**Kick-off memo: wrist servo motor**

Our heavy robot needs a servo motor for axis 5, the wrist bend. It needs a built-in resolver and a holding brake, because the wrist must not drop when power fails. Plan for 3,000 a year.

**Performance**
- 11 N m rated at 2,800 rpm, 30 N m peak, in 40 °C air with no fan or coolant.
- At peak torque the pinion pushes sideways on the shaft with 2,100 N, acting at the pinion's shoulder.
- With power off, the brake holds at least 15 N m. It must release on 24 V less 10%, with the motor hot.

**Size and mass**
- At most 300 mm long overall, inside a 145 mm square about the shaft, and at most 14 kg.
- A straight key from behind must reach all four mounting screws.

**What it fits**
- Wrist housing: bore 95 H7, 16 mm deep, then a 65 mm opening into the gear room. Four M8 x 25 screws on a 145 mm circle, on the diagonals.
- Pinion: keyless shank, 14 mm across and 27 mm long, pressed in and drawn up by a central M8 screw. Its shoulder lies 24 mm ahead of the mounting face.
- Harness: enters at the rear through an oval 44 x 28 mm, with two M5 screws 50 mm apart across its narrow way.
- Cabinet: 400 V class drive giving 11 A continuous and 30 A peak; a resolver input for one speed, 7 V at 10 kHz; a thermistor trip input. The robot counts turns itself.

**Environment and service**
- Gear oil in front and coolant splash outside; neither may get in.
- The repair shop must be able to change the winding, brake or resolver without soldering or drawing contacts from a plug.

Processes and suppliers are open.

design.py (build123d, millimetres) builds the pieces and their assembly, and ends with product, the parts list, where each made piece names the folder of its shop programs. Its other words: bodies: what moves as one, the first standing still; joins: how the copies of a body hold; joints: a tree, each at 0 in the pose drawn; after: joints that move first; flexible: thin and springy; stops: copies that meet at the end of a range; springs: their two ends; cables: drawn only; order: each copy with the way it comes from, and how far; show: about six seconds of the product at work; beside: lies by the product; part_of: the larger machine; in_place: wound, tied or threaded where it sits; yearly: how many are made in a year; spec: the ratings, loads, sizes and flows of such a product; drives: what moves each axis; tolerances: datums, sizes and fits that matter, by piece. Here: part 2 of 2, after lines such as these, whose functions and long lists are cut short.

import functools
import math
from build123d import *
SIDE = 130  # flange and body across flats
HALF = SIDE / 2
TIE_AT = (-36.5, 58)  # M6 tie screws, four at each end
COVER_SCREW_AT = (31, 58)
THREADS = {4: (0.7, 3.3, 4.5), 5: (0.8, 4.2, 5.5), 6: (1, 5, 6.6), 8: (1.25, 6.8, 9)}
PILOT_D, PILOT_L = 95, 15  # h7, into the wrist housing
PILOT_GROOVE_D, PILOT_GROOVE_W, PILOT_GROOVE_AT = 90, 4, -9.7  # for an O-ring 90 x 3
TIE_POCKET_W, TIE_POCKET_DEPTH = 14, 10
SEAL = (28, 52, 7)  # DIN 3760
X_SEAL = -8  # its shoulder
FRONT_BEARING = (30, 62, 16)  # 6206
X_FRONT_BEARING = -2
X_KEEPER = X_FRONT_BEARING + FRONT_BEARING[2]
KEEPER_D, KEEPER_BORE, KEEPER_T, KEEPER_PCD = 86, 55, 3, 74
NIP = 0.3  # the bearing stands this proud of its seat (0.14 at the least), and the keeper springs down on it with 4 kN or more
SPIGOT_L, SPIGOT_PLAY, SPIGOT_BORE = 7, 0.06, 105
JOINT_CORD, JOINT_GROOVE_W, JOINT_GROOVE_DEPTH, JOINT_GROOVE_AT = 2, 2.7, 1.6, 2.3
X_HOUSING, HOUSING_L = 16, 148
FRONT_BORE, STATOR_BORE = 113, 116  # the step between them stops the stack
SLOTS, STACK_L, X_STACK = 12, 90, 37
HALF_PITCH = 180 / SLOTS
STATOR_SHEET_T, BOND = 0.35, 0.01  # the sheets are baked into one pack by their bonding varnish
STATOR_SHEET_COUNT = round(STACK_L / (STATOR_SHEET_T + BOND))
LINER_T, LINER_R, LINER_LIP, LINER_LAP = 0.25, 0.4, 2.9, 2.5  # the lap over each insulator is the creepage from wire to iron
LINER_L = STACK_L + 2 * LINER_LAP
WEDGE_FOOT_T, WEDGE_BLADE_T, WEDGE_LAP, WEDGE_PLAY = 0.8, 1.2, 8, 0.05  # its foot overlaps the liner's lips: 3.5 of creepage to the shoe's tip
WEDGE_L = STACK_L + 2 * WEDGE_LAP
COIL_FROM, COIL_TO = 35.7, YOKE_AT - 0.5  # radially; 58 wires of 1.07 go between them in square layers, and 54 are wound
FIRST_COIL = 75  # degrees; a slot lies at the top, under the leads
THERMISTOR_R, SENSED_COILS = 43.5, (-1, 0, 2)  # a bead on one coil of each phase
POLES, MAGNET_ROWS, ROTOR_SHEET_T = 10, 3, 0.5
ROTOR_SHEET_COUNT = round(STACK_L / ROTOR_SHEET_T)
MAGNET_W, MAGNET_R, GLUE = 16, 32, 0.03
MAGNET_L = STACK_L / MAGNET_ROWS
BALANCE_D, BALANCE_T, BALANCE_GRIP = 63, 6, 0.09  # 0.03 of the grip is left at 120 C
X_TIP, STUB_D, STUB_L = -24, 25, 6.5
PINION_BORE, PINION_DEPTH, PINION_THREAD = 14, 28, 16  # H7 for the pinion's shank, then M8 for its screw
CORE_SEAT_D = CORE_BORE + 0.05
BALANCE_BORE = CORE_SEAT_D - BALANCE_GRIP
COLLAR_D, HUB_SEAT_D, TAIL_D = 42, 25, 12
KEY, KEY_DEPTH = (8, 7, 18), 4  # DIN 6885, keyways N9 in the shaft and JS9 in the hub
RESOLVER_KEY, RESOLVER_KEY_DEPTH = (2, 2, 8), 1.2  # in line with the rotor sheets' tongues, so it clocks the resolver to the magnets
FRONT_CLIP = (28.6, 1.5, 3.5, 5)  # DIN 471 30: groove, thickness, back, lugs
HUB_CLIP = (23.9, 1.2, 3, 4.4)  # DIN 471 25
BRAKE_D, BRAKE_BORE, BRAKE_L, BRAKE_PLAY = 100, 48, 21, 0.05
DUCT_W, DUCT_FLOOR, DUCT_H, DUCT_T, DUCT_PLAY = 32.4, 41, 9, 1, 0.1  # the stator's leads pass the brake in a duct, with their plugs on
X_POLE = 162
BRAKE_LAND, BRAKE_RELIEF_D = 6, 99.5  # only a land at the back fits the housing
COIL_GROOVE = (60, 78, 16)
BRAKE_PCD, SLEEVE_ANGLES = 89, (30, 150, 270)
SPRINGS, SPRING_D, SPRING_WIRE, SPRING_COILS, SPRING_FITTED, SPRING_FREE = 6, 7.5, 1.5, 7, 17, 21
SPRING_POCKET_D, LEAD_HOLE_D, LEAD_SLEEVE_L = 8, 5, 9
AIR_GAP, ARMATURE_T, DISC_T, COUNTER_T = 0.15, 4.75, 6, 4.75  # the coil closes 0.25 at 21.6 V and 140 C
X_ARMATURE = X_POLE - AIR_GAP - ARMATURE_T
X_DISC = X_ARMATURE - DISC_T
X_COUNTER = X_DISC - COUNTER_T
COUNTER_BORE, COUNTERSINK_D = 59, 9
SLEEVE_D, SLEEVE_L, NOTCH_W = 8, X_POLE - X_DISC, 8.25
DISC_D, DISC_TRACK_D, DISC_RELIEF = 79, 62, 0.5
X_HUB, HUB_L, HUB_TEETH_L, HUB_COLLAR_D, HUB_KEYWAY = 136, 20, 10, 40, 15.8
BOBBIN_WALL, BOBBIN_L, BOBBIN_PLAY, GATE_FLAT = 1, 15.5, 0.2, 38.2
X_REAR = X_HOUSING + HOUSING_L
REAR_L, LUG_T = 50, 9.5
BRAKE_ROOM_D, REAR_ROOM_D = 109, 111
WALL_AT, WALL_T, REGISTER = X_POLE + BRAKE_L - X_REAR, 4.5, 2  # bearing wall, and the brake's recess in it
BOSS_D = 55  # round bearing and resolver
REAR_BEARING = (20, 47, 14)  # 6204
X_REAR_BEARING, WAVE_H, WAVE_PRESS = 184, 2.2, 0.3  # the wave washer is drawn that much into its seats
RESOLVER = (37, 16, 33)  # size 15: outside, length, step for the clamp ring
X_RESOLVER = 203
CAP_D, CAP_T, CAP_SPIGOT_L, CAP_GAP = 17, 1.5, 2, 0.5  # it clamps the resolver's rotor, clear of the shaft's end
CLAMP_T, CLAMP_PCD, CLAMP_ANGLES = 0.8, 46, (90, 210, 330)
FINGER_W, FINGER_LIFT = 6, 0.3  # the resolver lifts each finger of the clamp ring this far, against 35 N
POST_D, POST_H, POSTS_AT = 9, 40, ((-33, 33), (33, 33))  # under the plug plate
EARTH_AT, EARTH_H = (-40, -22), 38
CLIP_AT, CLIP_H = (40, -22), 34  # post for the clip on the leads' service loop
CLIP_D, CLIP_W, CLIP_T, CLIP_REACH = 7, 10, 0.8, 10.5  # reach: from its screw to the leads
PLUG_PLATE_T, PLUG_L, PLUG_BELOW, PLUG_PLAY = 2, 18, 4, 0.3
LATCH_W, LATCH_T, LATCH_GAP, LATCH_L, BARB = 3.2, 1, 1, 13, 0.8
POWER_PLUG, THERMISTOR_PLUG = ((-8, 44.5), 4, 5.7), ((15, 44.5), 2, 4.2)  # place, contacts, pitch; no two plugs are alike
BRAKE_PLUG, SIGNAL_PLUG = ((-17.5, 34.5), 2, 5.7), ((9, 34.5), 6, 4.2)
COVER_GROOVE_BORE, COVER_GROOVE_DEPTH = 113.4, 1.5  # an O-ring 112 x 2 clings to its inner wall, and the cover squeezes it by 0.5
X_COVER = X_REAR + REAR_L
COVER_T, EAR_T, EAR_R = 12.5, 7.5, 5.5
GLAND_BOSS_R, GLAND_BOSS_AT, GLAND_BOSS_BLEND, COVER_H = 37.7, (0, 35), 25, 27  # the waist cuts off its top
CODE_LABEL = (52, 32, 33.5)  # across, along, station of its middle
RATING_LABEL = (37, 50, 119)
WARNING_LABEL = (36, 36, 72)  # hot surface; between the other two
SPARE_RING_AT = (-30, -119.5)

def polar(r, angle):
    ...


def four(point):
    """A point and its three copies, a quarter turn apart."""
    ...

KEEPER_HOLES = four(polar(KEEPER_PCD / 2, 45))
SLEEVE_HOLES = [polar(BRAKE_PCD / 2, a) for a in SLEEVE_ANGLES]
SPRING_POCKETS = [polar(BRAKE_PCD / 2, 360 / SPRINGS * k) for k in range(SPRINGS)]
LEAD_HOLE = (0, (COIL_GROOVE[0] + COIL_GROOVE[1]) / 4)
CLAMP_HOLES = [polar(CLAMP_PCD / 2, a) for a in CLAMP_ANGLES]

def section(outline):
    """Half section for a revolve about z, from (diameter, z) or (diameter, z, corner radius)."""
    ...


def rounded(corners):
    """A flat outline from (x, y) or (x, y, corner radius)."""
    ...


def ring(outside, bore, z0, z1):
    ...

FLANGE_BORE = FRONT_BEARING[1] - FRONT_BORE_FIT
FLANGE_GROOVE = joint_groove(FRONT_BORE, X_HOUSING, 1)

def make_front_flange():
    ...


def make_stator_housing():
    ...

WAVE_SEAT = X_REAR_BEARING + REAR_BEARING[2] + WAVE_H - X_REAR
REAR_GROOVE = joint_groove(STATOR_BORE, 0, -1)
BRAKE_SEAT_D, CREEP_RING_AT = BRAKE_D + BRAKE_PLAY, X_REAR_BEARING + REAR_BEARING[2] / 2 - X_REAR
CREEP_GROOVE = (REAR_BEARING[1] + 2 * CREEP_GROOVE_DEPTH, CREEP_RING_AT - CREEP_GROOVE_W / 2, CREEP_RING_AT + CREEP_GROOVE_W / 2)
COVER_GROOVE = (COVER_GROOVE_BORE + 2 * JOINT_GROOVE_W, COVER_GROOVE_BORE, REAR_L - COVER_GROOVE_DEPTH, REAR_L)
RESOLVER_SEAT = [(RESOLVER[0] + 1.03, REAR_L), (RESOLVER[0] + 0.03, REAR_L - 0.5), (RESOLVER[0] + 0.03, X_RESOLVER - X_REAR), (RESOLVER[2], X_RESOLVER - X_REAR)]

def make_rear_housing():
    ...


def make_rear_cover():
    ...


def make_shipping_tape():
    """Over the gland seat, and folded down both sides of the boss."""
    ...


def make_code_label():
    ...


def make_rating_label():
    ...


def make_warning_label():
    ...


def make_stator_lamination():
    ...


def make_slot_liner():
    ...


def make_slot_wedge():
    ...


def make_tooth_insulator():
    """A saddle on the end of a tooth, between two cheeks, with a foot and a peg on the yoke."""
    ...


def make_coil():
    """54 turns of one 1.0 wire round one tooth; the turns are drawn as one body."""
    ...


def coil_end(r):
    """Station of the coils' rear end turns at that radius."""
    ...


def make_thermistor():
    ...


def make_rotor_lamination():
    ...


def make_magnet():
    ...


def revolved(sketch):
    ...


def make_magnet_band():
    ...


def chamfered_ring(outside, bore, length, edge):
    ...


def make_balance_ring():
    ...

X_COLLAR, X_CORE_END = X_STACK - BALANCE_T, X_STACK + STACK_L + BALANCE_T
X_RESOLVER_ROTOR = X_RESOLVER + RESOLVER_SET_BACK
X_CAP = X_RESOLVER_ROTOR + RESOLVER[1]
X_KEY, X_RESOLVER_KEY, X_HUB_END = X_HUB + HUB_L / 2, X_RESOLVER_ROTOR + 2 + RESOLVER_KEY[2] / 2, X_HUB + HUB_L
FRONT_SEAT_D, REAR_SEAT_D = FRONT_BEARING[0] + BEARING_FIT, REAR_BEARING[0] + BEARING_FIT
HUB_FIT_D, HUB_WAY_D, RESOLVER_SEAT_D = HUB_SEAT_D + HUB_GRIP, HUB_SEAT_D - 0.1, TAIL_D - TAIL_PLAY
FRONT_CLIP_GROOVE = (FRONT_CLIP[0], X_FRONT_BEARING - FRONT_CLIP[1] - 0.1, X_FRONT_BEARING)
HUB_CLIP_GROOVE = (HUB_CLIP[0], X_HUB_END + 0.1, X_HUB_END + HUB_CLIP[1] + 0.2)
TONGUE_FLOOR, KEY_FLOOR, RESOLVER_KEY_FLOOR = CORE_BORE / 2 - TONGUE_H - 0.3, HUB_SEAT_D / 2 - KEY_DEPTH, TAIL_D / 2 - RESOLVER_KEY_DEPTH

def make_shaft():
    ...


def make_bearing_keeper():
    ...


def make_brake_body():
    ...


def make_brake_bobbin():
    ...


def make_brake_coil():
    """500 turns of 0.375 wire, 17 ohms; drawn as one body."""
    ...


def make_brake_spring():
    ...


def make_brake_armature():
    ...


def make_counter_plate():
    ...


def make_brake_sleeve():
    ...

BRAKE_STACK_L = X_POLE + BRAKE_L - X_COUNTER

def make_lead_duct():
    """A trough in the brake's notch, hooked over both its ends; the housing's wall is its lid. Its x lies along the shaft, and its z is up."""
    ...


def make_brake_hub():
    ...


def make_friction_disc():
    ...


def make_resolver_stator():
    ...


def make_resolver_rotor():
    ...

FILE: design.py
CAP_SKIN = [(TAIL_D - 0.9, -CAP_SPIGOT_L), (TAIL_D - 0.1, 0.4 - CAP_SPIGOT_L), (TAIL_D - 0.1, 0), (CAP_D, 0), (CAP_D, CAP_T - 0.3), (CAP_D - 0.6, CAP_T)]


def make_resolver_cap():
    with BuildPart() as cap:
        revolve(section([(0, -CAP_SPIGOT_L), *CAP_SKIN, (0, CAP_T)]), Axis.Z)
        with Locations((0, 0, CAP_T)):
            CounterSinkHole(THREADS[4][2] / 2, COUNTERSINK_D / 2, counter_sink_angle=90)
    return cap.part


def make_resolver_clamp():
    """A spring ring: the screws hold it down on the boss, and a finger between each two presses on the resolver's step."""
    with BuildPart() as clamp:
        with BuildSketch() as outline:
            Circle(BOSS_D / 2 + 0.5)
            Circle(RESOLVER[0] / 2 + 0.5, mode=Mode.SUBTRACT)
            with PolarLocations(RESOLVER[2] / 2 + 0.2, len(CLAMP_ANGLES), start_angle=CLAMP_ANGLES[0] + 60):
                Rectangle(FINGER_W, FINGER_W, align=(Align.MIN, Align.CENTER))
            fillet([corner for corner in outline.vertices() if abs(corner.Y) > 1], 0.8)
        extrude(amount=CLAMP_T)
        with Locations(*CLAMP_HOLES):
            Hole(THREADS[4][2] / 2)
    return clamp.part


def plug_size(plug):
    """Width and height of its body."""
    _, count, pitch = plug
    return count * pitch + 1, pitch + 1.4


def plug_contacts(plug):
    (x, y), count, pitch = plug
    return [(x + (k - (count - 1) / 2) * pitch, y) for k in range(count)]


def plug_plate_outline():
    with BuildSketch() as outline:
        Circle(REAR_ROOM_D / 2 - 1)
        Circle(BOSS_D / 2 + 2, mode=Mode.SUBTRACT)
        with Locations((0, POSTS_AT[0][1] - 7)):
            Rectangle(2 * POSTS_AT[1][0] + 14, SIDE, align=(Align.CENTER, Align.MIN), mode=Mode.INTERSECT)
        fillet(outline.vertices(), 3)
        with Locations(*POSTS_AT):
            Circle(THREADS[4][2] / 2, mode=Mode.SUBTRACT)
        for plug in (POWER_PLUG, THERMISTOR_PLUG, BRAKE_PLUG, SIGNAL_PLUG):  # each window holds the plug's body, and has a notch for each latch
            width, height = (size + PLUG_PLAY for size in plug_size(plug))
            with Locations(plug[0]):
                RectangleRounded(width, height, 0.3, mode=Mode.SUBTRACT)
                RectangleRounded(width + 2 * (LATCH_GAP + LATCH_T), LATCH_W + 2 * PLUG_PLAY, 0.3, mode=Mode.SUBTRACT)
    return outline.sketch


def make_plug_plate():
    with BuildPart() as plate:
        extrude(plug_plate_outline(), amount=PLUG_PLATE_T)
    return plate.part


def panel_plug(plug):
    """A keyed single-row plug that latches into the plate from the wire side, with its leads on; z = 0 is the plate's underside."""
    (width, height), (_, count, pitch) = plug_size(plug), plug
    top, out, catch = PLUG_L - PLUG_BELOW, LATCH_GAP + LATCH_T, PLUG_PLATE_T + 0.05
    with BuildPart() as housing:
        with BuildSketch(Plane.XY.offset(-PLUG_BELOW)):
            RectangleRounded(width, height, 0.3)
        extrude(amount=PLUG_L)
        with BuildSketch():
            RectangleRounded(width, height + 1.6, 0.3)  # the collar that stops under the plate
        extrude(amount=-1.5)
        for side in (1, -1):  # latch arms, rooted toward the mating end
            arm = [(-0.2, LATCH_L), (out, LATCH_L), (out, catch + 3), (out + BARB, catch), (out, catch), (out, 0), (LATCH_GAP, 0), (LATCH_GAP, LATCH_L - 1.5), (-0.2, LATCH_L - 1.5)]
            extrude(Plane.XZ * rounded([(side * (width / 2 + x), z) for x, z in arm]), amount=LATCH_W / 2, both=True)
        with BuildSketch(Plane.XY.offset(top)):
            with GridLocations(pitch, 0, count, 1):
                Rectangle(pitch - 1, pitch - 1)
            with Locations((-(count - 1) * pitch / 2, height / 2)):
                Rectangle(1.2, 3)  # keyway
        extrude(amount=-8, mode=Mode.SUBTRACT)
        with BuildSketch(Plane.XY.offset(top - 8)):
            with GridLocations(pitch, 0, count, 1):
                Circle(pitch / 6)  # pins
        extrude(amount=6.5)
    return housing.part


def make_power_plug():
    return panel_plug(POWER_PLUG)


def make_thermistor_plug():
    return panel_plug(THERMISTOR_PLUG)


def make_brake_plug():
    return panel_plug(BRAKE_PLUG)


def make_signal_plug():
    return panel_plug(SIGNAL_PLUG)


# ================================================================ standard parts
WASHER_T, LUG_RING_T, TOOTHED_WASHER_T = 1.6, 0.8, 0.5


def screw(d, length, head, socket):
    """Shank toward -z, with the head's outline and a hexagon socket (across flats, depth)."""
    top = head[-1][1]
    with BuildPart() as part:
        revolve(section([(0, -length), (0.8 * d, -length), (d, 0.1 * d - length), *head, (0, top)]), Axis.Z)
        with BuildSketch(Plane.XY.offset(top)):
            RegularPolygon(socket[0] / 2, 6, major_radius=False)
        extrude(amount=-socket[1], mode=Mode.SUBTRACT)
    return part.part


def cap_screw(d, length, head_d, key):
    return screw(d, length, [(d, 0), (head_d, 0), (head_d, 0.9 * d), (0.9 * head_d, d)], (key, 0.55 * d))


def make_tie_screw():
    return cap_screw(6, 25, 10, 5)


def make_inner_screw():
    return cap_screw(4, 10, 7, 3)


def make_cover_screw():
    return screw(5, 16, [(5, 0), (9.5, 0), (9.5, 0.4), (7.6, 2.2, 3), (4, 2.75)], (3, 1.6))


def countersunk_screw(length):
    return screw(4, length, [(4, -2.48), (8.96, 0)], (2.5, 1.6))


def make_brake_screw():
    return countersunk_screw(25)


def make_resolver_screw():
    return countersunk_screw(12)


def make_lock_washer():
    with BuildPart() as washer:
        revolve(ring(9.9, 6.4, 0, WASHER_T), Axis.Z)
        with Locations(Location((5, 0, WASHER_T / 2), (30, 0, 0))):
            Box(5, 0.3, 4 * WASHER_T, mode=Mode.SUBTRACT)
    return washer.part


def make_toothed_washer():
    """As pressed flat; its teeth are left off."""
    return revolved(ring(8, 4.3, 0, TOOTHED_WASHER_T))


def make_lead_sleeve():
    return revolved(ring(LEAD_HOLE_D - 0.1, 4, 0, LEAD_SLEEVE_L))


def bearing_ring(size, inner):
    """Both seals, and the balls as one ring, are drawn with the outer race."""
    bore, outside, width = size
    land, pitch_r, ball_r = 0.32 * (outside - bore), (bore + outside) / 4, 0.15 * (outside - bore)
    with BuildPart() as race:
        if inner:
            add(chamfered_ring(bore + land, bore, width, 0.5))
            with Locations((0, 0, width / 2)):
                Torus(pitch_r, ball_r + 0.03, mode=Mode.SUBTRACT)
        else:
            add(chamfered_ring(outside, outside - land, width, 0.5))
            for z in (0.6, width - 1.6):
                revolve(ring(outside - land, bore + land + 0.2, z, z + 1), Axis.Z)
            with Locations((0, 0, width / 2)):
                Torus(pitch_r, ball_r)
    return race.part


def make_front_bearing_inner():
    return bearing_ring(FRONT_BEARING, True)


def make_front_bearing_outer():
    return bearing_ring(FRONT_BEARING, False)


def make_rear_bearing_inner():
    return bearing_ring(REAR_BEARING, True)


def make_rear_bearing_outer():
    return bearing_ring(REAR_BEARING, False)


def make_wave_washer():
    thickness = 0.6
    wave = (WAVE_H + WAVE_PRESS - thickness) / 2
    edges = [Edge.make_spline([(*polar(d / 2, a), wave + wave * math.cos(math.radians(3 * a))) for a in range(0, 360, 10)], periodic=True) for d in (39.2, 46.6)]
    with BuildPart() as washer:
        extrude(Face.make_surface_from_curves(*edges), amount=thickness, dir=(0, 0, 1))
    return washer.part


def make_shaft_seal():
    """Air side on z = 0; the sprung lip faces the oil at +z."""
    r, h, w = SEAL[0] / 2, (SEAL[1] - SEAL[0]) / 2, SEAL[2]
    case = [(0.95, 0), (1, 0.1), (1, 0.9), (0.95, 1), (0.82, 1), (0.8, 0.95), (0.8, 0.28)]
    lips = [(0.3, 0.28), (0.25, 0.42), (0.3, 0.56), (0.42, 0.6), (0.42, 0.74), (0.36, 0.88), (0.23, 0.95), (0, 0.72), (0.2, 0.28), (0.2, 0.18), (0, 0.1), (0, 0.04), (0.22, 0)]
    return revolved(section([(2 * (r + a * h), b * w) for a, b in case] + [(2 * (r + a * w), b * w) for a, b in lips]))


def o_ring(bore, cord):
    """Stretched onto its groove's floor; its squeeze is drawn into the bore."""
    with BuildPart() as torus:
        Torus((bore + cord) / 2, cord / 2)
    return torus.part


def make_pilot_o_ring():
    return o_ring(PILOT_GROOVE_D, 3)


def make_front_o_ring():
    return o_ring(FLANGE_GROOVE[0], JOINT_CORD)


def make_rear_o_ring():
    return o_ring(REAR_GROOVE[0], JOINT_CORD)


def make_cover_o_ring():
    return o_ring(COVER_GROOVE_BORE, JOINT_CORD)


def make_bearing_o_ring():
    return o_ring(CREEP_GROOVE[0] - 2 * JOINT_CORD, JOINT_CORD)


def circlip(groove, thickness, back, lug):
    inner, gap, wide = groove / 2, 4.2, 4
    across = (gap + wide) / 2
    with BuildPart() as clip:
        with BuildSketch():
            with Locations((0, 0.2 * back)):
                Circle(inner + 0.8 * back)
            with Locations((-across, -0.6 * inner), (across, -0.6 * inner)):
                Rectangle(wide, inner + lug, align=(Align.CENTER, Align.MAX))
            Circle(inner + lug, mode=Mode.INTERSECT)
            Circle(inner, mode=Mode.SUBTRACT)
            Rectangle(gap, inner + 2 * lug, align=(Align.CENTER, Align.MAX), mode=Mode.SUBTRACT)
            with Locations(*[(s * across, -math.sqrt((inner + lug - 2) ** 2 - across**2)) for s in (1, -1)]):
                Circle(1, mode=Mode.SUBTRACT)
        extrude(amount=thickness)
    return clip.part


def make_bearing_circlip():
    return circlip(*FRONT_CLIP)


def make_hub_circlip():
    return circlip(*HUB_CLIP)


def parallel_key(width, height, length):
    with BuildPart() as key:
        with BuildSketch():
            SlotOverall(length, width)
        extrude(amount=height)
        chamfer(key.edges().group_by(Axis.Z)[0] + key.edges().group_by(Axis.Z)[-1], 0.2)
    return key.part


def make_key():
    return parallel_key(*KEY)


def make_resolver_key():
    return parallel_key(*RESOLVER_KEY)


def make_cable_clip():
    """Drawn shut, about its screw; the leads run along y, on the side of -x."""
    eye = (-CLIP_REACH, CLIP_D / 2 + CLIP_T)
    with BuildPart() as clip:
        with BuildSketch(Plane.XZ):
            with Locations((eye[0], 0)):
                Rectangle(CLIP_REACH + 4.5, 2 * CLIP_T, align=(Align.MIN, Align.MIN))
            with Locations((eye[0], eye[1] + 0.05)):
                Circle(eye[1])
                Circle(CLIP_D / 2, mode=Mode.SUBTRACT)
        extrude(amount=CLIP_W / 2, both=True)
        fillet(clip.edges().filter_by(Axis.Z).group_by(Axis.X)[-1], 4)
        Hole(THREADS[4][2] / 2)
    return clip.part


def make_earth_lug():
    """The wire leaves along +x."""
    with BuildPart() as lug:
        with BuildSketch():
            Circle(4.25)
            Rectangle(7.6, 3.4, align=(Align.MIN, Align.CENTER))
            Circle(2.15, mode=Mode.SUBTRACT)
        extrude(amount=LUG_RING_T)
        with BuildSketch(Plane.YZ.offset(7)):
            with Locations((0, 2)):
                Circle(2)
                Circle(1.2, mode=Mode.SUBTRACT)
        extrude(amount=4.8)
    return lug.part


# ================================================================ assembly
def at(x, place=(0, 0), turn=0, flip=False):
    """On the shaft's axis, or at a place beside it, at station x; flip points the piece's z forward."""
    return Pos(x, 0, HALF) * Location(Plane.YZ) * Pos(*place) * Rot(0, 0, turn) * Rot(180 * flip, 0, 0)


COIL_ANGLES = [FIRST_COIL + 360 / SLOTS * k for k in range(SLOTS)]
X_FRONT_TIE, X_REAR_TIE = TIE_POCKET_DEPTH, X_REAR + LUG_T
X_BOBBIN = X_POLE + COIL_GROOVE[2] - BOBBIN_L
X_CLAMP, X_PLUGS = X_REAR + REAR_L, X_REAR + POST_H
CLIP_ANGLE = math.degrees(math.atan2(CLIP_AT[1], CLIP_AT[0]))

if __name__ == "__main__":
    stator_sheet, rotor_sheet, liner, insulator, coil, magnet = make_stator_lamination(), make_rotor_lamination(), make_slot_liner(), make_tooth_insulator(), make_coil(), make_magnet()
    balance_ring, spring, sleeve, pilot_ring = make_balance_ring(), make_brake_spring(), make_brake_sleeve(), make_pilot_o_ring()
    wedge, bead = make_slot_wedge(), make_thermistor()
    tie_screw, lock_washer, inner_screw, cover_screw, brake_screw = make_tie_screw(), make_lock_washer(), make_inner_screw(), make_cover_screw(), make_brake_screw()
    assembly = Compound(children=[
        at(X_HOUSING) * make_stator_housing(),  # Stator housing-1
        at(0) * make_front_flange(),  # Front flange-1
        at(X_REAR) * make_rear_housing(),  # Rear housing-1
        at(X_COVER) * make_rear_cover(),  # Rear cover-1
        at(X_COVER - COVER_GROOVE_DEPTH / 2) * make_cover_o_ring(),  # Cover O-ring-1
        at(X_COVER + COVER_H) * make_shipping_tape(),  # Shipping tape-1
        Pos(CODE_LABEL[2], 0, SIDE) * make_code_label(),  # Code label-1
        Pos(RATING_LABEL[2], 0, SIDE) * make_rating_label(),  # Rating label-1
        Pos(WARNING_LABEL[2], 0, SIDE) * make_warning_label(),  # Warning label-1
        at(PILOT_GROOVE_AT + PILOT_GROOVE_W / 2) * pilot_ring,  # Pilot O-ring-1
        Pos(*SPARE_RING_AT, 1.5) * pilot_ring,  # Pilot O-ring-2
        at(sum(FLANGE_GROOVE[1:]) / 2) * make_front_o_ring(),  # Front O-ring-1
        at(X_REAR + sum(REAR_GROOVE[1:]) / 2) * make_rear_o_ring(),  # Rear O-ring-1
        *[at(X_FRONT_TIE, p, flip=True) * lock_washer for p in four(TIE_AT)],  # Lock washer
        *[at(X_REAR_TIE, p) * lock_washer for p in four(TIE_AT)],  # Lock washer
        *[at(X_FRONT_TIE - WASHER_T, p, flip=True) * tie_screw for p in four(TIE_AT)],  # Tie screw
        *[at(X_REAR_TIE + WASHER_T, p) * tie_screw for p in four(TIE_AT)],  # Tie screw
        *[at(X_COVER + EAR_T, p) * cover_screw for p in four(COVER_SCREW_AT)],  # Cover screw, thread lock
        *[at(X_STACK + k * (STATOR_SHEET_T + BOND), turn=FIRST_COIL) * stator_sheet for k in range(STATOR_SHEET_COUNT)],  # Stator lamination
        *[at(X_STACK - LINER_LAP, turn=a) * liner for a in COIL_ANGLES],  # Slot liner
        *[at(X_STACK, turn=a, flip=True) * insulator for a in COIL_ANGLES],  # Tooth insulator
        *[at(X_STACK + STACK_L, turn=a) * insulator for a in COIL_ANGLES],  # Tooth insulator
        *[at(X_STACK + STACK_L / 2, turn=a) * coil for a in COIL_ANGLES],  # Stator coil
        *[at(X_STACK - WEDGE_LAP, turn=a) * wedge for a in COIL_ANGLES],  # Slot wedge
        *[at(coil_end(THERMISTOR_R), polar(THERMISTOR_R, COIL_ANGLES[k]), COIL_ANGLES[k]) * Rot(0, -HALF_PITCH, 0) * bead for k in SENSED_COILS],  # Thermistor
        at(0) * make_shaft(),  # Shaft-1
        *[at(x) * balance_ring for x in (X_COLLAR, X_STACK + STACK_L)],  # Balance ring
        *[at(X_STACK + k * ROTOR_SHEET_T) * rotor_sheet for k in range(ROTOR_SHEET_COUNT)],  # Rotor lamination
        *[at(X_STACK + row * MAGNET_L + GLUE / 2, turn=360 / POLES * k) * magnet for row in range(MAGNET_ROWS) for k in range(POLES)],  # Magnet
        at(X_STACK) * make_magnet_band(),  # Magnet band-1
        at(X_SEAL, flip=True) * make_shaft_seal(),  # Shaft seal-1
        at(X_FRONT_BEARING - FRONT_CLIP[1]) * make_bearing_circlip(),  # Bearing circlip-1
        at(X_FRONT_BEARING) * make_front_bearing_inner(),  # Front bearing inner-1
        at(X_FRONT_BEARING) * make_front_bearing_outer(),  # Front bearing outer-1
        at(X_KEEPER) * make_bearing_keeper(),  # Bearing keeper-1
        *[at(X_KEEPER + KEEPER_T, p) * inner_screw for p in KEEPER_HOLES],  # Inner screw, thread lock
        at(X_KEY, (0, KEY_FLOOR)) * Location(Plane.ZX) * make_key(),  # Key-1
        at(X_HUB, turn=90) * make_brake_hub(),  # Brake hub-1
        at(HUB_CLIP_GROOVE[1]) * make_hub_circlip(),  # Hub circlip-1
        at(X_POLE) * make_brake_body(),  # Brake body-1
        at(X_BOBBIN) * make_brake_bobbin(),  # Brake bobbin-1
        at(X_BOBBIN) * make_brake_coil(),  # Brake coil-1
        at(X_POLE + COIL_GROOVE[2], LEAD_HOLE) * make_lead_sleeve(),  # Lead sleeve-1
        *[at(X_POLE - AIR_GAP, p) * spring for p in SPRING_POCKETS],  # Brake spring
        at(X_ARMATURE) * make_brake_armature(),  # Brake armature-1
        at(X_DISC, turn=90) * make_friction_disc(),  # Friction disc-1
        *[at(X_DISC, p) * sleeve for p in SLEEVE_HOLES],  # Brake sleeve
        at(X_COUNTER) * make_counter_plate(),  # Counter plate-1
        *[at(X_COUNTER + 0.02, p, flip=True) * brake_screw for p in SLEEVE_HOLES],  # Brake screw, thread lock
        Pos(X_COUNTER + BRAKE_STACK_L / 2, 0, HALF + DUCT_FLOOR) * make_lead_duct(),  # Lead duct-1
        *[at(X_REAR + WALL_AT + WALL_T, p) * inner_screw for p in SLEEVE_HOLES],  # Inner screw, thread lock
        at(X_REAR_BEARING) * make_rear_bearing_inner(),  # Rear bearing inner-1
        at(X_REAR_BEARING) * make_rear_bearing_outer(),  # Rear bearing outer-1
        at(X_REAR_BEARING + REAR_BEARING[2] - WAVE_PRESS / 2) * make_wave_washer(),  # Wave washer-1
        at(X_REAR + CREEP_RING_AT) * make_bearing_o_ring(),  # Bearing O-ring-1
        at(X_RESOLVER_KEY, (0, RESOLVER_KEY_FLOOR)) * Location(Plane.ZX) * make_resolver_key(),  # Resolver key-1
        at(X_CAP) * make_resolver_cap(),  # Resolver cap-1
        at(X_CAP + CAP_T - 0.02) * make_resolver_screw(),  # Resolver screw, thread lock-1
        at(X_RESOLVER_ROTOR) * make_resolver_rotor(),  # Resolver rotor-1
        at(X_RESOLVER) * make_resolver_stator(),  # Resolver stator-1
        at(X_CLAMP) * make_resolver_clamp(),  # Resolver clamp-1
        *[at(X_CLAMP + CLAMP_T, p) * inner_screw for p in CLAMP_HOLES],  # Inner screw, thread lock
        at(X_PLUGS) * make_plug_plate(),  # Plug plate-1
        *[at(X_PLUGS + PLUG_PLATE_T, p) * inner_screw for p in POSTS_AT],  # Inner screw, thread lock
        at(X_PLUGS, POWER_PLUG[0]) * make_power_plug(),  # Power plug-1
        at(X_PLUGS, SIGNAL_PLUG[0]) * make_signal_plug(),  # Signal plug-1
        at(X_PLUGS, BRAKE_PLUG[0]) * make_brake_plug(),  # Brake plug-1
        at(X_PLUGS, THERMISTOR_PLUG[0]) * make_thermistor_plug(),  # Thermistor plug-1
        at(X_REAR + CLIP_H, CLIP_AT, CLIP_ANGLE) * make_cable_clip(),  # Cable clip-1
        at(X_REAR + CLIP_H + 2 * CLIP_T, CLIP_AT) * inner_screw,  # Inner screw, thread lock-13
        at(X_REAR + EARTH_H, EARTH_AT, 90) * make_earth_lug(),  # Earth lug-1
        at(X_REAR + EARTH_H + LUG_RING_T, EARTH_AT) * make_toothed_washer(),  # Toothed washer-1
        at(X_REAR + EARTH_H + LUG_RING_T + TOOTHED_WASHER_T, EARTH_AT) * inner_screw,  # Earth screw-1
    ])


# ================================================================ wiring
def way(r, angle, x, out=0.0, around=0.0, back=0.0):
    """A point of a lead, with its heading: outward, round the axis, rearward."""
    (y, z), (c, s) = polar(r, angle), polar(1, angle)
    return ["stator", [x, y, HALF + z], [back, out * c - around * s, out * s + around * c]]


def spot(place, x, heading):
    return ["stator", [x, place[0], HALF + place[1]], list(heading)]


def lead(d, colour, *points):
    return {"d": d, "finish": f"{colour} plastic", "through": list(points)}


def run(y, z, x, across=0.0, up=0.0, back=0.0):
    """A point of a lead by its place beside the axis, with its heading."""
    return spot((y, z), x, (back, across, up))


X_JUMPERS = coil_end(COIL_TO) + 2.5
X_WALL, X_CONTACTS = X_REAR + WALL_AT + WALL_T, X_PLUGS - PLUG_BELOW
POWER_PINS, THERMISTOR_PINS, BRAKE_PINS, SIGNAL_PINS = (plug_contacts(plug) for plug in (POWER_PLUG, THERMISTOR_PLUG, BRAKE_PLUG, SIGNAL_PLUG))
LOOP_R, X_LOOP = math.hypot(*CLIP_AT) - CLIP_REACH, X_REAR + CLIP_H + CLIP_T + CLIP_D / 2
IN_DUCT, BEND = DUCT_FLOOR + DUCT_T + 4, 3.5  # the bend's radius, in diameters
REARWARD, FORWARD = (1, 0, 0), (-1, 0, 0)


def coil_angle(k):
    return FIRST_COIL + 360 / SLOTS * k


def jumper(first, last, r, colour):
    """A sleeved wire from the end of one coil to another, on a circle of its own over the end turns."""
    a, b = coil_angle(first), coil_angle(last)
    sense, steps = math.copysign(1, b - a), abs(last - first)
    over = [way(r, a + (b - a) * (k + 0.5) / steps, X_JUMPERS, around=sense) for k in range(steps)]
    slope = (X_JUMPERS - coil_end(r)) / 7.5
    return lead(2, colour, way(r, a, coil_end(r), around=sense, back=slope), *over, way(r, b, coil_end(r), around=sense, back=-slope))


def service_loop(out, back):
    """Once round the resolver's boss, that far from the bundle's middle: 200 of slack to fit the rear end and the plug plate."""
    r = LOOP_R + out
    return [way(r, 40, X_WALL + 4.5 + back, around=-1, back=0.15), way(r, 5, X_LOOP - 4 + back, around=-1, back=0.35),
            *[way(r, a, X_LOOP + back, around=-1) for a in (CLIP_ANGLE + 6, CLIP_ANGLE - 6, 280, 235)],
            way(r, 185, X_LOOP - 3 + back, around=-1, back=-0.2), way(r, 145, X_WALL + 6 + back, around=-1, back=-0.15)]


def through_duct(y, bundled):
    """Along the duct at y, and on into the loop."""
    return [run(y, IN_DUCT, X_COUNTER + 5.5, back=1), run(y, IN_DUCT, X_WALL - 7, back=1), run(y + 2.5, IN_DUCT - 1.2, X_WALL - 0.5, 0.85, -0.45, 1),
            run(y + 9, IN_DUCT - 5, X_WALL + 3.5 + bundled[1] / 2, 1, -0.6, 0.2), *service_loop(*bundled)]


def into_plug(place, heading, d):
    """The last quarter bend of a lead of that diameter, which comes along the heading."""
    r, (across, up) = BEND * d, polar(1, heading)
    return [run(place[0] - across * r * (1 - s), place[1] - up * r * (1 - s), X_CONTACTS - r * c, across * c, up * c, s) for c, s in (polar(1, a) for a in (0, 45, 90))]


def phase_lead(k, r, y, bundled, pin, colour):
    a = coil_angle(k)
    sense = math.copysign(1, 90 - a)
    over = [way(r, b, X_JUMPERS, around=sense) for b in range(round(a + sense * 20), round(90 - sense * 19), round(sense * 30))]
    return lead(2.2, colour, way(r, a, coil_end(r), out=0.5 * (not over), around=sense, back=0.6), *over, *through_duct(y, bundled), *into_plug(POWER_PINS[pin], 62 - 8 * pin, 2.2))


def bead_end(k, side, heading):
    """Where a lead leaves or meets a thermistor's end."""
    return way(THERMISTOR_R, coil_angle(k) + 4.5 * side, coil_end(THERMISTOR_R) + 1, around=heading)


def thermistor_lead(k, y, bundled, pin):
    side, lane = math.copysign(1, 90 - coil_angle(k)), (THERMISTOR_PLUG[0][1] + SIGNAL_PLUG[0][1]) / 2 + 0.7 - 1.4 * pin  # between the two rows of plugs
    return lead(1.2, "yellow", way(THERMISTOR_R + 1.5, coil_angle(k), coil_end(THERMISTOR_R + 1.5) + 1.5, out=0.2, around=side, back=0.6), *through_duct(y, bundled),
                run(-25.5 + 1.4 * pin, 33, X_CONTACTS - 3, 0.3, 1), run(-16, lane, X_CONTACTS - 2.5, 1), run(2, lane, X_CONTACTS - 3, 1), *into_plug(THERMISTOR_PINS[pin], 35, 1.2))


def brake_lead(y, bundled, pin, colour):
    start = (LEAD_HOLE[0], LEAD_HOLE[1] + y)
    return lead(1.4, colour, spot(start, X_BOBBIN + BOBBIN_L - BOBBIN_WALL, REARWARD), spot(start, X_WALL - 1, REARWARD), run(1.5, start[1], X_WALL + 2.5, 1, 0, 1),
                run(5, start[1], X_WALL + 4, 1, -0.1), *service_loop(*bundled), *into_plug(BRAKE_PINS[pin], 60 - 15 * pin, 1.4))


def resolver_pair(k, colour):
    """A shielded pair; it ends between its two contacts."""
    a, r, (first, second) = 12 + 6 * k, LOOP_R + 3.5 - 2 * k, SIGNAL_PINS[4 - 2 * k:6 - 2 * k]
    face = X_RESOLVER + RESOLVER[1]
    return lead(1.6, colour, way(13.5, a - 12 + 3 * k, face, out=1, back=0.6), way(22, a - 10, face + 2, out=1, back=-0.2), way(r, a, X_PLUGS + 3, around=0.3, back=-1),
                way(r, 42, X_CONTACTS - 3.5, around=1, back=-0.3), *into_plug(((first[0] + second[0]) / 2, first[1]), 150 + 3 * k, 1.6))


def copies(name, count, first=1):
    return [f"{name}-{k}" for k in range(first, first + count)]


def put(names, way, travel):
    return {"put": [names] if isinstance(names, str) else names, "from": list(way), "travel": travel}


def on_skin(d, z):
    return [d / 2, 0, z]


def fit(d, z, size, **more):
    return {"at": on_skin(d, z), "size": size, **more}


def level(d, z, place):
    return {"at": on_skin(d, z), "place": place}


def outward(angle):
    return (0, *polar(1, angle))


STATOR_SHEETS, ROTOR_SHEETS = copies("Stator lamination", STATOR_SHEET_COUNT), copies("Rotor lamination", ROTOR_SHEET_COUNT)
MAGNETS, COILS, LINERS = copies("Magnet", POLES * MAGNET_ROWS), copies("Stator coil", SLOTS), copies("Slot liner", SLOTS)
FRONT_INSULATORS, REAR_INSULATORS = copies("Tooth insulator", SLOTS), copies("Tooth insulator", SLOTS, SLOTS + 1)
WEDGES, BEADS = copies("Slot wedge", SLOTS), copies("Thermistor", len(SENSED_COILS))
PLUGS = ["Power plug-1", "Thermistor plug-1", "Brake plug-1", "Signal plug-1"]
CAST_GREY, BRIGHT_GREY = "#bfbeb5 aluminium", "#cdcfcb aluminium"
FRONT_BEARING_NAME, REAR_BEARING_NAME = (f"deep-groove ball bearing {size}, FKM seals, grease for 170 C" for size in ("6206-2RZ C3 30 x 62 x 16", "6204-2RZ C3 20 x 47 x 14"))
RESOLVER_NAME = "brushless resolver size 15, one speed, 7 V 10 kHz, bore 12 with keyway"
GENERAL = "ISO 2768-mK"

product = {
    "name": "Robot wrist servo motor, 11 N m, with resolver and holding brake",
    "yearly": 3000,
    "part_of": "industrial robot, axis 5",
    "pieces": {
        "Front flange": {"folder": "front_flange", "material": "aluminium A356", "finish": BRIGHT_GREY},

        "Stator housing": {"folder": "stator_housing", "material": "aluminium 6063-T6", "finish": BRIGHT_GREY},
        "Rear housing": {"folder": "rear_housing", "material": "aluminium A356", "finish": CAST_GREY},
        "Rear cover": {"folder": "rear_cover", "material": "aluminium A380", "finish": CAST_GREY},
        "Code label": {"folder": "code_label", "material": "PET", "finish": "white plastic"},
        "Rating label": {"folder": "rating_label", "material": "PET", "finish": "white plastic"},
        "Stator lamination": {"folder": "stator_lamination", "material": "electrical steel M270-35A", "finish": "steel"},  # sold with bonding varnish on both sides
        "Slot liner": {"folder": "slot_liner", "material": "PET", "finish": "#efe6c8 plastic", "flexible": True},  # faced with aramid paper
        "Slot wedge": {"folder": "slot_wedge", "material": "PPS-GF40", "finish": "#d9cf9a plastic"},
        "Tooth insulator": {"folder": "tooth_insulator", "material": "PPS-GF40", "finish": "#d9cf9a plastic"},
        "Shaft": {"folder": "shaft", "material": "alloy steel 42CrMo4", "finish": "bright steel"},
        "Rotor lamination": {"folder": "rotor_lamination", "material": "electrical steel M400-50A", "finish": "steel"},
        "Balance ring": {"folder": "balance_ring", "material": "aluminium 6061-T6", "finish": "aluminium"},
        "Bearing keeper": {"folder": "bearing_keeper", "material": "alloy steel 42CrMo4", "finish": "zinc steel"},
        "Brake body": {"folder": "brake_body", "material": "mild steel S235", "finish": "zinc steel"},
        "Brake bobbin": {"folder": "brake_bobbin", "material": "PPS-GF40", "finish": "black plastic"},
        "Brake spring": {"folder": "brake_spring", "material": "spring steel", "finish": "blackened steel"},
        "Brake armature": {"folder": "brake_armature", "material": "mild steel S235", "finish": "steel"},
        "Friction disc": {"folder": "friction_disc", "material": "bakelite", "finish": "#4a3b2c plastic"},  # a resin-bonded, asbestos-free holding-brake lining with a static friction of 0.4 or more, cold and hot
        "Counter plate": {"folder": "counter_plate", "material": "mild steel S235", "finish": "steel"},
        "Brake sleeve": {"folder": "brake_sleeve", "material": "stainless steel 303", "finish": "stainless steel"},
        "Brake hub": {"folder": "brake_hub", "material": "steel C45", "finish": "blackened steel"},
        "Lead duct": {"folder": "lead_duct", "material": "PPS-GF40", "finish": "black plastic"},
        "Resolver cap": {"folder": "resolver_cap", "material": "stainless steel 303", "finish": "stainless steel"},
        "Resolver clamp": {"folder": "resolver_clamp", "material": "stainless spring steel 301", "finish": "stainless steel", "flexible": True},
        "Plug plate": {"folder": "plug_plate", "material": "galvanised steel DX51D", "finish": "zinc steel"},
        "Stator coil": {"bought": "enamelled copper winding wire 1.0 mm, grade 2, class 200, 54 turns", "material": "copper", "finish": "copper", "grams": 88},
        "Brake coil": {"bought": "enamelled copper winding wire 0.375 mm, class 200, 500 turns, 24 V 34 W", "material": "copper", "finish": "copper", "grams": 108},
        "Magnet": {"bought": "neodymium loaf magnet N40UH 30 x 16 x 4, nickel plated", "material": "neodymium", "finish": "nickel", "grams": 13},
        "Magnet band": {"bought": "glass-fibre banding tape with epoxy, 0.3 mm", "material": "glass fibre", "finish": "#c9c58e plastic", "grams": 10},
        "Thermistor": {"bought": "PTC thermistor 155 C, a bead of a triple set to DIN 44082", "material": "ceramic", "finish": "blue plastic", "grams": 0.3},
        "Resolver stator": {"bought": RESOLVER_NAME, "material": "steel", "finish": "stainless steel", "grams": 62},
        "Resolver rotor": {"bought": RESOLVER_NAME, "material": "steel", "finish": "copper", "grams": 22},
        "Front bearing inner": {"bought": FRONT_BEARING_NAME, "material": "bearing steel 100Cr6", "finish": "bright steel", "grams": 62},
        "Front bearing outer": {"bought": FRONT_BEARING_NAME, "material": "bearing steel 100Cr6", "finish": "bright steel", "grams": 138},
        "Rear bearing inner": {"bought": REAR_BEARING_NAME, "material": "bearing steel 100Cr6", "finish": "bright steel", "grams": 32},
        "Rear bearing outer": {"bought": REAR_BEARING_NAME, "material": "bearing steel 100Cr6", "finish": "bright steel", "grams": 74},
        "Wave washer": {"bought": "wave spring washer for bearing 6204, 46.6 x 39.2 x 0.6, 3.3 high when free, 90 N at 2.2", "material": "spring steel", "finish": "bright steel", "grams": 2.3, "flexible": True},
        "Shaft seal": {"bought": "rotary shaft seal 28 x 52 x 7, type AS, fkm", "material": "rubber FKM", "finish": "#5a4034 rubber", "grams": 21},
        "Pilot O-ring": {"bought": "ORING 90x3", "material": "rubber FKM", "finish": "black rubber"},
        "Front O-ring": {"bought": "ORING 109x2", "material": "rubber FKM", "finish": "black rubber"},
        "Rear O-ring": {"bought": "ORING 112x2", "material": "rubber FKM", "finish": "black rubber"},
        "Cover O-ring": {"bought": "ORING 112x2", "material": "rubber FKM", "finish": "black rubber"},
        "Bearing O-ring": {"bought": "ORING 47x2", "material": "rubber FKM", "finish": "black rubber"},
        "Bearing circlip": {"bought": "shaft circlip DIN 471 30 x 1.5, groove 28.6 x 1.6", "material": "spring steel", "finish": "blackened spring steel", "grams": 3.2},
        "Hub circlip": {"bought": "shaft circlip DIN 471 25 x 1.2, groove 23.9 x 1.3", "material": "spring steel", "finish": "blackened spring steel", "grams": 1.9},
        "Key": {"bought": "parallel key DIN6885 A 8 x 7 x 18, steel C45", "material": "steel C45", "finish": "bright steel", "grams": 7.1},
        "Resolver key": {"bought": "parallel key DIN6885 A 2 x 2 x 8, steel C45", "material": "steel C45", "finish": "bright steel", "grams": 0.24},
        "Tie screw": {"bought": "ISO4762 M6x25", "finish": "blackened steel"},
        "Lock washer": {"bought": "spring lock washer M6, DIN 7980, square section, 6.1 x 9.9 x 1.6", "material": "spring steel", "finish": "blackened steel", "grams": 0.5},
        "Cover screw, thread lock": {"bought": "ISO7380 M5x16", "finish": "blackened steel"},
        "Inner screw, thread lock": {"bought": "ISO4762 M4x10", "finish": "zinc steel"},
        "Brake screw, thread lock": {"bought": "ISO10642 M4x25", "finish": "zinc steel"},
        "Resolver screw, thread lock": {"bought": "ISO10642 M4x12", "finish": "zinc steel"},
        "Earth screw": {"bought": "ISO4762 M4x10", "finish": "zinc steel"},
        "Toothed washer": {"bought": "serrated lock washer M4, DIN 6798 A, 4.3 x 8 x 0.5", "material": "spring steel", "finish": "zinc steel", "grams": 0.2},
        "Lead sleeve": {"bought": "silicone sleeving, bore 4, 9 long", "material": "silicone", "finish": "#b5482f rubber", "grams": 0.1},
        "Power plug": {"bought": "keyed panel plug, 4 poles at 5.7 pitch, 600 V 26 A, for 150 C", "material": "PPS-GF40", "finish": "white plastic", "grams": 4},
        "Brake plug": {"bought": "keyed panel plug, 2 poles at 5.7 pitch, 600 V 26 A, for 150 C", "material": "PPS-GF40", "finish": "white plastic", "grams": 2},
        "Signal plug": {"bought": "keyed panel plug, 6 poles at 4.2 pitch, 600 V 5 A, for 150 C", "material": "PPS-GF40", "finish": "black plastic", "grams": 3},
        "Thermistor plug": {"bought": "keyed panel plug, 2 poles at 4.2 pitch, 600 V 5 A, for 150 C", "material": "PPS-GF40", "finish": "black plastic", "grams": 1.2},
        "Cable clip": {"bought": "P-clip 7 mm, band 10 wide, silicone-coated steel, M4", "material": "steel", "finish": "black plastic", "grams": 2},
        "Earth lug": {"bought": "crimp ring terminal M4, bare, 1.5-2.5 mm2", "material": "copper, tinned", "finish": "tin", "grams": 0.7},
        "Shipping tape": {"bought": "polyester adhesive tape 56 wide", "material": "PET", "finish": "#cfcb9b plastic", "grams": 1, "flexible": True},
        "Warning label": {"bought": "hot-surface warning label, ISO 7010 W017, 36 x 36, polyester, for 150 C", "material": "PET", "finish": "yellow plastic", "grams": 0.4},
    },
    "bodies": {
        "stator": ["Stator housing-1"],
        "rotor": ["Shaft-1", *ROTOR_SHEETS, *MAGNETS, "Magnet band-1", "Balance ring-1", "Balance ring-2", "Front bearing inner-1", "Rear bearing inner-1", "Bearing circlip-1",
                  "Key-1", "Brake hub-1", "Hub circlip-1", "Resolver key-1", "Resolver rotor-1", "Resolver cap-1", "Resolver screw, thread lock-1",
                  "Friction disc-1"],  # it turns with the hub, but slides on its teeth and so frees itself of the counter plate
        "armature": ["Brake armature-1"],
    },
    "beside": ["Pilot O-ring-2"],
    "joins": [
        *[[sheet, before, "glue"] for before, sheet in zip(STATOR_SHEETS, STATOR_SHEETS[1:])],  # bonding varnish, baked under pressure
        *[[sheet, "Stator housing-1", "press"] for sheet in STATOR_SHEETS],  # shrunk in
        *[[sheet, "Shaft-1", "press"] for sheet in ROTOR_SHEETS],  # shrunk on; each tongue lies in the keyway
        *[[name, "Magnet band-1", "glue"] for name in MAGNETS],  # they are glued to the stack's flats first, between its ribs
        *[[name, coil, "glue"] for names in (LINERS, FRONT_INSULATORS, REAR_INSULATORS) for name, coil in zip(names, COILS)],  # by the winding's varnish
        *[[wedge, liner, "glue"] for wedge, liner in zip(WEDGES, LINERS)],
        *[[name, COILS[k], "glue"] for name, k in zip(BEADS, SENSED_COILS)],
        *[[name, "Shaft-1", "press"] for name in ("Balance ring-1", "Balance ring-2", "Brake hub-1", "Front bearing inner-1", "Rear bearing inner-1")],
        ["Front bearing outer-1", "Front flange-1", "press"],
        ["Bearing circlip-1", "Shaft-1", "snap"], ["Hub circlip-1", "Shaft-1", "snap"],
        ["Shaft seal-1", "Front flange-1", "press"],
        ["Brake bobbin-1", "Brake body-1", "glue"], ["Brake coil-1", "Brake bobbin-1", "glue"], ["Lead sleeve-1", "Brake body-1", "glue"],  # potted
        ["Lead duct-1", "Brake body-1", "glue"],  # a bead of silicone keeps it from rattling
        *[[name, "Plug plate-1", "snap"] for name in PLUGS],
        ["Code label-1", "Stator housing-1", "glue"], ["Rating label-1", "Stator housing-1", "glue"], ["Warning label-1", "Stator housing-1", "glue"], ["Shipping tape-1", "Rear cover-1", "glue"],
    ],
    "joints": [
        {"name": "shaft", "type": "hinge", "on": "stator", "moves": "rotor", "at": [0, 0, HALF], "axis": [1, 0, 0], "after": {"brake": AIR_GAP}},
        {"name": "brake", "type": "slide", "on": "stator", "moves": "armature", "at": [X_ARMATURE, 0, HALF], "axis": [1, 0, 0], "range": [0, AIR_GAP]},  # the springs close it, the brake coil opens it
    ],
    "stops": [
        {"joint": "brake", "at": 0, "between": ["Brake armature-1", "Friction disc-1"]},
        {"joint": "brake", "at": AIR_GAP, "between": ["Brake armature-1", "Brake body-1"]},
    ],
    "springs": [{"copy": name, "from": ["stator", [X_POLE - AIR_GAP + SPRING_FITTED, y, HALF + z]], "to": ["armature", [X_POLE - AIR_GAP, y, HALF + z]]}
                for name, (y, z) in zip(copies("Brake spring", SPRINGS), SPRING_POCKETS)],
    "drives": [{"joint": "shaft", "by": [COILS[0], MAGNETS[0]], "rated": 11, "peak": 30, "speed": 2800 * 6, "brake": True}],  # by all coils and magnets
    # Supply, all from the robot's cabinet through its harness:
    #   motor: three phases from the axis drive, 400 V class, 9.4 A warm, 26 A at peak; power plug, earth on 1 and U, V, W on 2 to 4
    #          in that sequence the shaft turns clockwise, seen from the drive end (IEC 60034-8)
    #   brake: 24 V, 1.4 A cold and 1 A warm, from the brake output, which the stop circuit cuts; brake plug
    #   resolver: 7 V at 10 kHz from the measuring board, with sine and cosine back; three pairs on the signal plug
    #   thermistors: three in series, to the drive's trip input; thermistor plug
    # Stator, brake and resolver each carry their own plugs, so each comes out without a contact being drawn.
    "cables": [
        phase_lead(5, 42, -5, (0, 1.3), 1, "brown"), phase_lead(1, 37, -1, (-1.15, -0.7), 2, "black"), phase_lead(-3, 39.5, 3, (1.15, -0.7), 3, "grey"),  # U, V, W
        # Each pair of neighbours is wound in one run, against each other, and all six runs alike. The two pairs of a phase lie in parallel, each with a star point of its own.
        *[jumper(k, k + 1, 49.5, colour) for k, colour in zip(range(0, SLOTS, 2), 2 * ("black", "grey", "brown"))],
        jumper(5, 10, 42, "brown"), jumper(1, 6, 37, "black"), jumper(9, 2, 39.5, "grey"),
        *[jumper(first, last, 47.2, "white") for first, last in ((-1, 0), (3, 0), (4, 7), (8, 7))],  # star points
        lead(2.2, "green", spot((EARTH_AT[0], EARTH_AT[1] + 11.8), X_REAR + EARTH_H + 2, (0, 0, 1)), way(40.5, 165, X_CONTACTS + 1, around=-1, back=-0.3),
             way(39.5, 140, X_CONTACTS - 5.5, around=-1, back=-0.3), *into_plug(POWER_PINS[0], 55, 2.2)),
        brake_lead(0.8, (0.7, -2.45), 0, "red"), brake_lead(-0.8, (-0.7, -2.45), 1, "blue"),
        thermistor_lead(SENSED_COILS[-1], -8, (1.8, 1.05), 0), thermistor_lead(SENSED_COILS[0], 7, (-1.8, 1.05), 1),
        lead(1.2, "yellow", bead_end(-1, 1, 1), bead_end(0, -1, 1)), lead(1.2, "yellow", bead_end(0, 1, 1), way(THERMISTOR_R, coil_angle(1), coil_end(THERMISTOR_R) + 1, around=1), bead_end(2, -1, 1)),
        resolver_pair(0, "red"), resolver_pair(1, "yellow"), resolver_pair(2, "blue"),
    ],
    "order": [
        {"put": ["Stator housing-1"]},
        {"group": "stator pack", "steps": [
            {"put": STATOR_SHEETS[:1]},
            *[put(sheet, REARWARD, 5) for sheet in STATOR_SHEETS[1:]],  # on pins; the pack is baked before it is lined
            put(LINERS, REARWARD, LINER_L + 5), put(FRONT_INSULATORS, FORWARD, 10), put(REAR_INSULATORS, REARWARD, 10),
            {"put": COILS, "in_place": "wound"},
            put(WEDGES, REARWARD, WEDGE_L + 10), put(BEADS, REARWARD, 10)]},  # then connected, laced and varnished
        put("@stator pack", REARWARD, 150),
        {"group": "rear end", "steps": [
            {"put": ["Rear housing-1"]},
            put("Wave washer-1", FORWARD, 50), put("Bearing O-ring-1", FORWARD, 45),  # the greased ring shuts the washer in
            {"group": "brake", "steps": [
                {"put": ["Brake body-1"]},
                {"group": "coil", "steps": [{"put": ["Brake bobbin-1"]}, {"put": ["Brake coil-1"], "in_place": "wound"}]},
                put("@coil", FORWARD, 20), put("Lead sleeve-1", REARWARD, 10), put(copies("Brake spring", SPRINGS), FORWARD, 20),
                put(copies("Brake sleeve", 3), FORWARD, 10), put("Brake armature-1", FORWARD, 15),
                put("Friction disc-1", FORWARD, 10),  # centred on a mandrel until the springs grip it
                put("Counter plate-1", FORWARD, 10), put(copies("Brake screw, thread lock", 3), FORWARD, 30), put("Lead duct-1", (0, 0, 1), 15)]},
            put("@brake", FORWARD, 60), put(copies("Inner screw, thread lock", 3, 5), REARWARD, 45), put("Rear O-ring-1", FORWARD, 20)]},
        put("@rear end", REARWARD, 40),  # the stator's two plugs go through the duct first, in plain view; no rotor is in the way yet
        put(copies("Lock washer", 4, 5), REARWARD, 50), put(copies("Tie screw", 4, 5), REARWARD, 75),
        {"group": "rotor and flange", "steps": [
            {"put": ["Shaft-1"]},
            put("Balance ring-1", REARWARD, 200), *[put(sheet, REARWARD, 190) for sheet in ROTOR_SHEETS],  # stacked on a mandrel, warmed and put on as one
            *[put(name, outward(360 / POLES * k), 10) for k, name in enumerate(MAGNETS)],
            put("Balance ring-2", REARWARD, 100),
            {"put": ["Magnet band-1"], "in_place": "wound"},
            put("Key-1", (0, 0, 1), 30), put("Brake hub-1", REARWARD, 90), put("Hub circlip-1", REARWARD, 70),
            put(["Rear bearing inner-1", "Rear bearing outer-1"], REARWARD, 40), put("Resolver key-1", (0, 0, 1), 30),
            {"group": "flange", "steps": [
                {"put": ["Front flange-1"]},
                put(["Front bearing inner-1", "Front bearing outer-1"], REARWARD, 30), put("Bearing keeper-1", REARWARD, 15),
                put(copies("Inner screw, thread lock", 4), REARWARD, 25), put("Front O-ring-1", REARWARD, 10)]},
            put("@flange", FORWARD, 50),  # pressed on by the bearing's inner ring, with a tube through the seal's bore
            put("Bearing circlip-1", FORWARD, 25), put("Shaft seal-1", FORWARD, 20)]},
        put("@rotor and flange", FORWARD, 210),  # between centres, turning slowly until the hub's teeth enter the disc; the flange seats before its screws go in
        put(copies("Lock washer", 4), FORWARD, 40), put(copies("Tie screw", 4), FORWARD, 60),
        put(["Resolver rotor-1", "Resolver stator-1"], REARWARD, 20), put("Resolver cap-1", REARWARD, 10), put("Resolver screw, thread lock-1", REARWARD, 20),
        # With the brake open, direct current from V to W lines up the rotor; the resolver's stator is turned to the commutation offset, and clamped.
        put("Resolver clamp-1", REARWARD, 10), put(copies("Inner screw, thread lock", 3, 8), REARWARD, 20),
        put("Cable clip-1", REARWARD, 25), put("Inner screw, thread lock-13", REARWARD, 30),
        put("Earth lug-1", REARWARD, 20), put("Toothed washer-1", REARWARD, 20), put("Earth screw-1", REARWARD, 30),
        {"group": "plugs", "steps": [{"put": ["Plug plate-1"]}, put(PLUGS, FORWARD, 20)]},
        put("@plugs", REARWARD, 25), put(copies("Inner screw, thread lock", 2, 11), REARWARD, 25),
        put("Cover O-ring-1", REARWARD, 15), put("Rear cover-1", REARWARD, 20), put(copies("Cover screw, thread lock", 4), REARWARD, 40),
        put("Shipping tape-1", REARWARD, 20), put(["Code label-1", "Rating label-1", "Warning label-1"], (0, 0, 1), 10),
        put("Pilot O-ring-1", FORWARD, 20), put("Pilot O-ring-2", (0, 0, 1), 10),
    ],
    "show": [
        {"move": {"brake": AIR_GAP}, "seconds": 0.5},
        {"move": {"shaft": 1080}, "seconds": 2.5, "steady": True},
        {"move": {"shaft": 0}, "seconds": 2.5},
        {"move": {"brake": 0}, "seconds": 0.5},
    ],
    "tolerances": {
        "Stator housing": {"general": GENERAL, "datums": [[0, HALF - 3, HOUSING_L], on_skin(STATOR_BORE, HOUSING_L / 2)],
                           "features": [fit(STATOR_BORE, HOUSING_L / 2, "JS7"), fit(FRONT_BORE, SPIGOT_L, "H7", position=0.04), {"at": [0, HALF - 3, 0], "place": 0.05}]},
        "Front flange": {"general": GENERAL, "datums": [[0, HALF - 5, 0], on_skin(PILOT_D, -3)],
                         "features": [fit(PILOT_D, -3, "h7"), fit(FLANGE_BORE, X_KEEPER - 8, "JS6", position=0.03, ra=0.8), fit(SEAL[1], X_SEAL - 4, "H8", position=0.05),
                                      fit(FRONT_BORE - SPIGOT_PLAY, X_HOUSING + 1, "h7", position=0.03), level(KEEPER_BORE + 3, X_FRONT_BEARING, 0.02), level(KEEPER_BORE + 10, X_KEEPER - NIP, 0.02),
                                      level(FRONT_BORE + 6, X_HOUSING, 0.05)]},
        "Rear housing": {"general": GENERAL, "datums": [[0, HALF - 3, 0], on_skin(STATOR_BORE - SPIGOT_PLAY, -1)],
                         "features": [fit(STATOR_BORE - SPIGOT_PLAY, -1, "h7"), fit(REAR_BEARING[1], WALL_AT + 4, "H6", position=0.03, ra=0.8), fit(RESOLVER_SEAT[1][0], REAR_L - 5, "H7", position=0.05),
                                      level(REAR_BEARING[1] - 6, WAVE_SEAT, 0.05), level(RESOLVER[0] - 2, X_RESOLVER - X_REAR, 0.05), level(BOSS_D - 4, REAR_L, 0.05),
                                      fit(BRAKE_SEAT_D, WALL_AT - 1, "H8", position=0.05), level(BRAKE_PCD, WALL_AT, 0.05), fit(CREEP_GROOVE[0], CREEP_RING_AT, "JS9"),
                                      level(COVER_GROOVE_BORE + JOINT_GROOVE_W, COVER_GROOVE[2], 0.05)]},
        "Rear cover": {"general": GENERAL, "datums": [on_skin(COVER_GROOVE[0], 0)], "features": [level(COVER_GROOVE[0], 0, 0.04)]},
        "Shaft": {"general": GENERAL, "datums": [on_skin(FRONT_SEAT_D + 4, X_KEEPER), on_skin(FRONT_SEAT_D, X_KEEPER - 8)],
                  "features": [fit(FRONT_SEAT_D, X_KEEPER - 8, "h5", ra=0.4), fit(REAR_SEAT_D, X_REAR_BEARING + 7, "h5", position=0.02, ra=0.4),
                               fit(SEAL[0], X_SEAL - 4, "h8", position=0.02, ra=0.4), fit(PINION_BORE, X_TIP + 10, "H7", position=0.03), fit(CORE_SEAT_D, X_STACK - 3, "h6"),
                               level(REAR_SEAT_D + 2, X_REAR_BEARING, 0.1), level(FRONT_SEAT_D - 0.6, FRONT_CLIP_GROOVE[1], 0.05),
                               fit(HUB_FIT_D, X_KEY, "h6", position=0.02), level(HUB_SEAT_D + 4, X_HUB, 0.05), level(HUB_SEAT_D - 0.6, HUB_CLIP_GROOVE[2], 0.05),
                               *[{"at": [side * KEY[0] / 2, KEY_FLOOR + 1, X_KEY], "place": 0.02} for side in (1, -1)],
                               fit(RESOLVER_SEAT_D, X_RESOLVER_KEY, "h5", position=0.02), level(TAIL_D + 2, X_RESOLVER_ROTOR, 0.05)]},
        "Brake hub": {"general": GENERAL, "datums": [on_skin(HUB_COLLAR_D - 4, 0), on_skin(-HUB_SEAT_D, HUB_L / 2)],
                      "features": [fit(-HUB_SEAT_D, HUB_L / 2, "H7"), level(HUB_COLLAR_D, HUB_L, 0.05)]},
        "Brake body": {"general": GENERAL, "datums": [on_skin(DISC_D - 8, BRAKE_L), on_skin(BRAKE_D, BRAKE_L - BRAKE_LAND / 2)],
                       "features": [fit(BRAKE_D, BRAKE_L - BRAKE_LAND / 2, "h8"), level(BRAKE_BORE + 6, 0, 0.05)]},
        "Balance ring": {"general": GENERAL, "datums": [on_skin(BALANCE_D - 8, 0)], "features": [fit(BALANCE_BORE, BALANCE_T / 2, "JS7")]},
        "Brake sleeve": {"general": GENERAL, "datums": [on_skin(SLEEVE_D - 2, 0)], "features": [level(SLEEVE_D - 2, SLEEVE_L, 0.02)]},
        "Brake armature": {"general": GENERAL, "datums": [on_skin(DISC_D - 8, 0)], "features": [level(DISC_D - 8, ARMATURE_T, 0.02)]},
        "Friction disc": {"general": GENERAL, "datums": [on_skin(DISC_D - 8, 0)], "features": [level(DISC_D - 8, DISC_T, 0.02)]},
    },
    "spec": {"size": [265, 135, SIDE], "grams": 12600, "volts": 400, "watts": 3224, "rpm": 2800, "mates": [["Front flange-1", "PCD 145"]],
             "loads": [{"joint": "shaft", "newton_metres": 30}, {"on": "Shaft-1", "newtons": 2100, "way": [0, 0, -1], "at": [X_TIP, 0, HALF]}]},  # the pinion's tooth force at peak torque
}
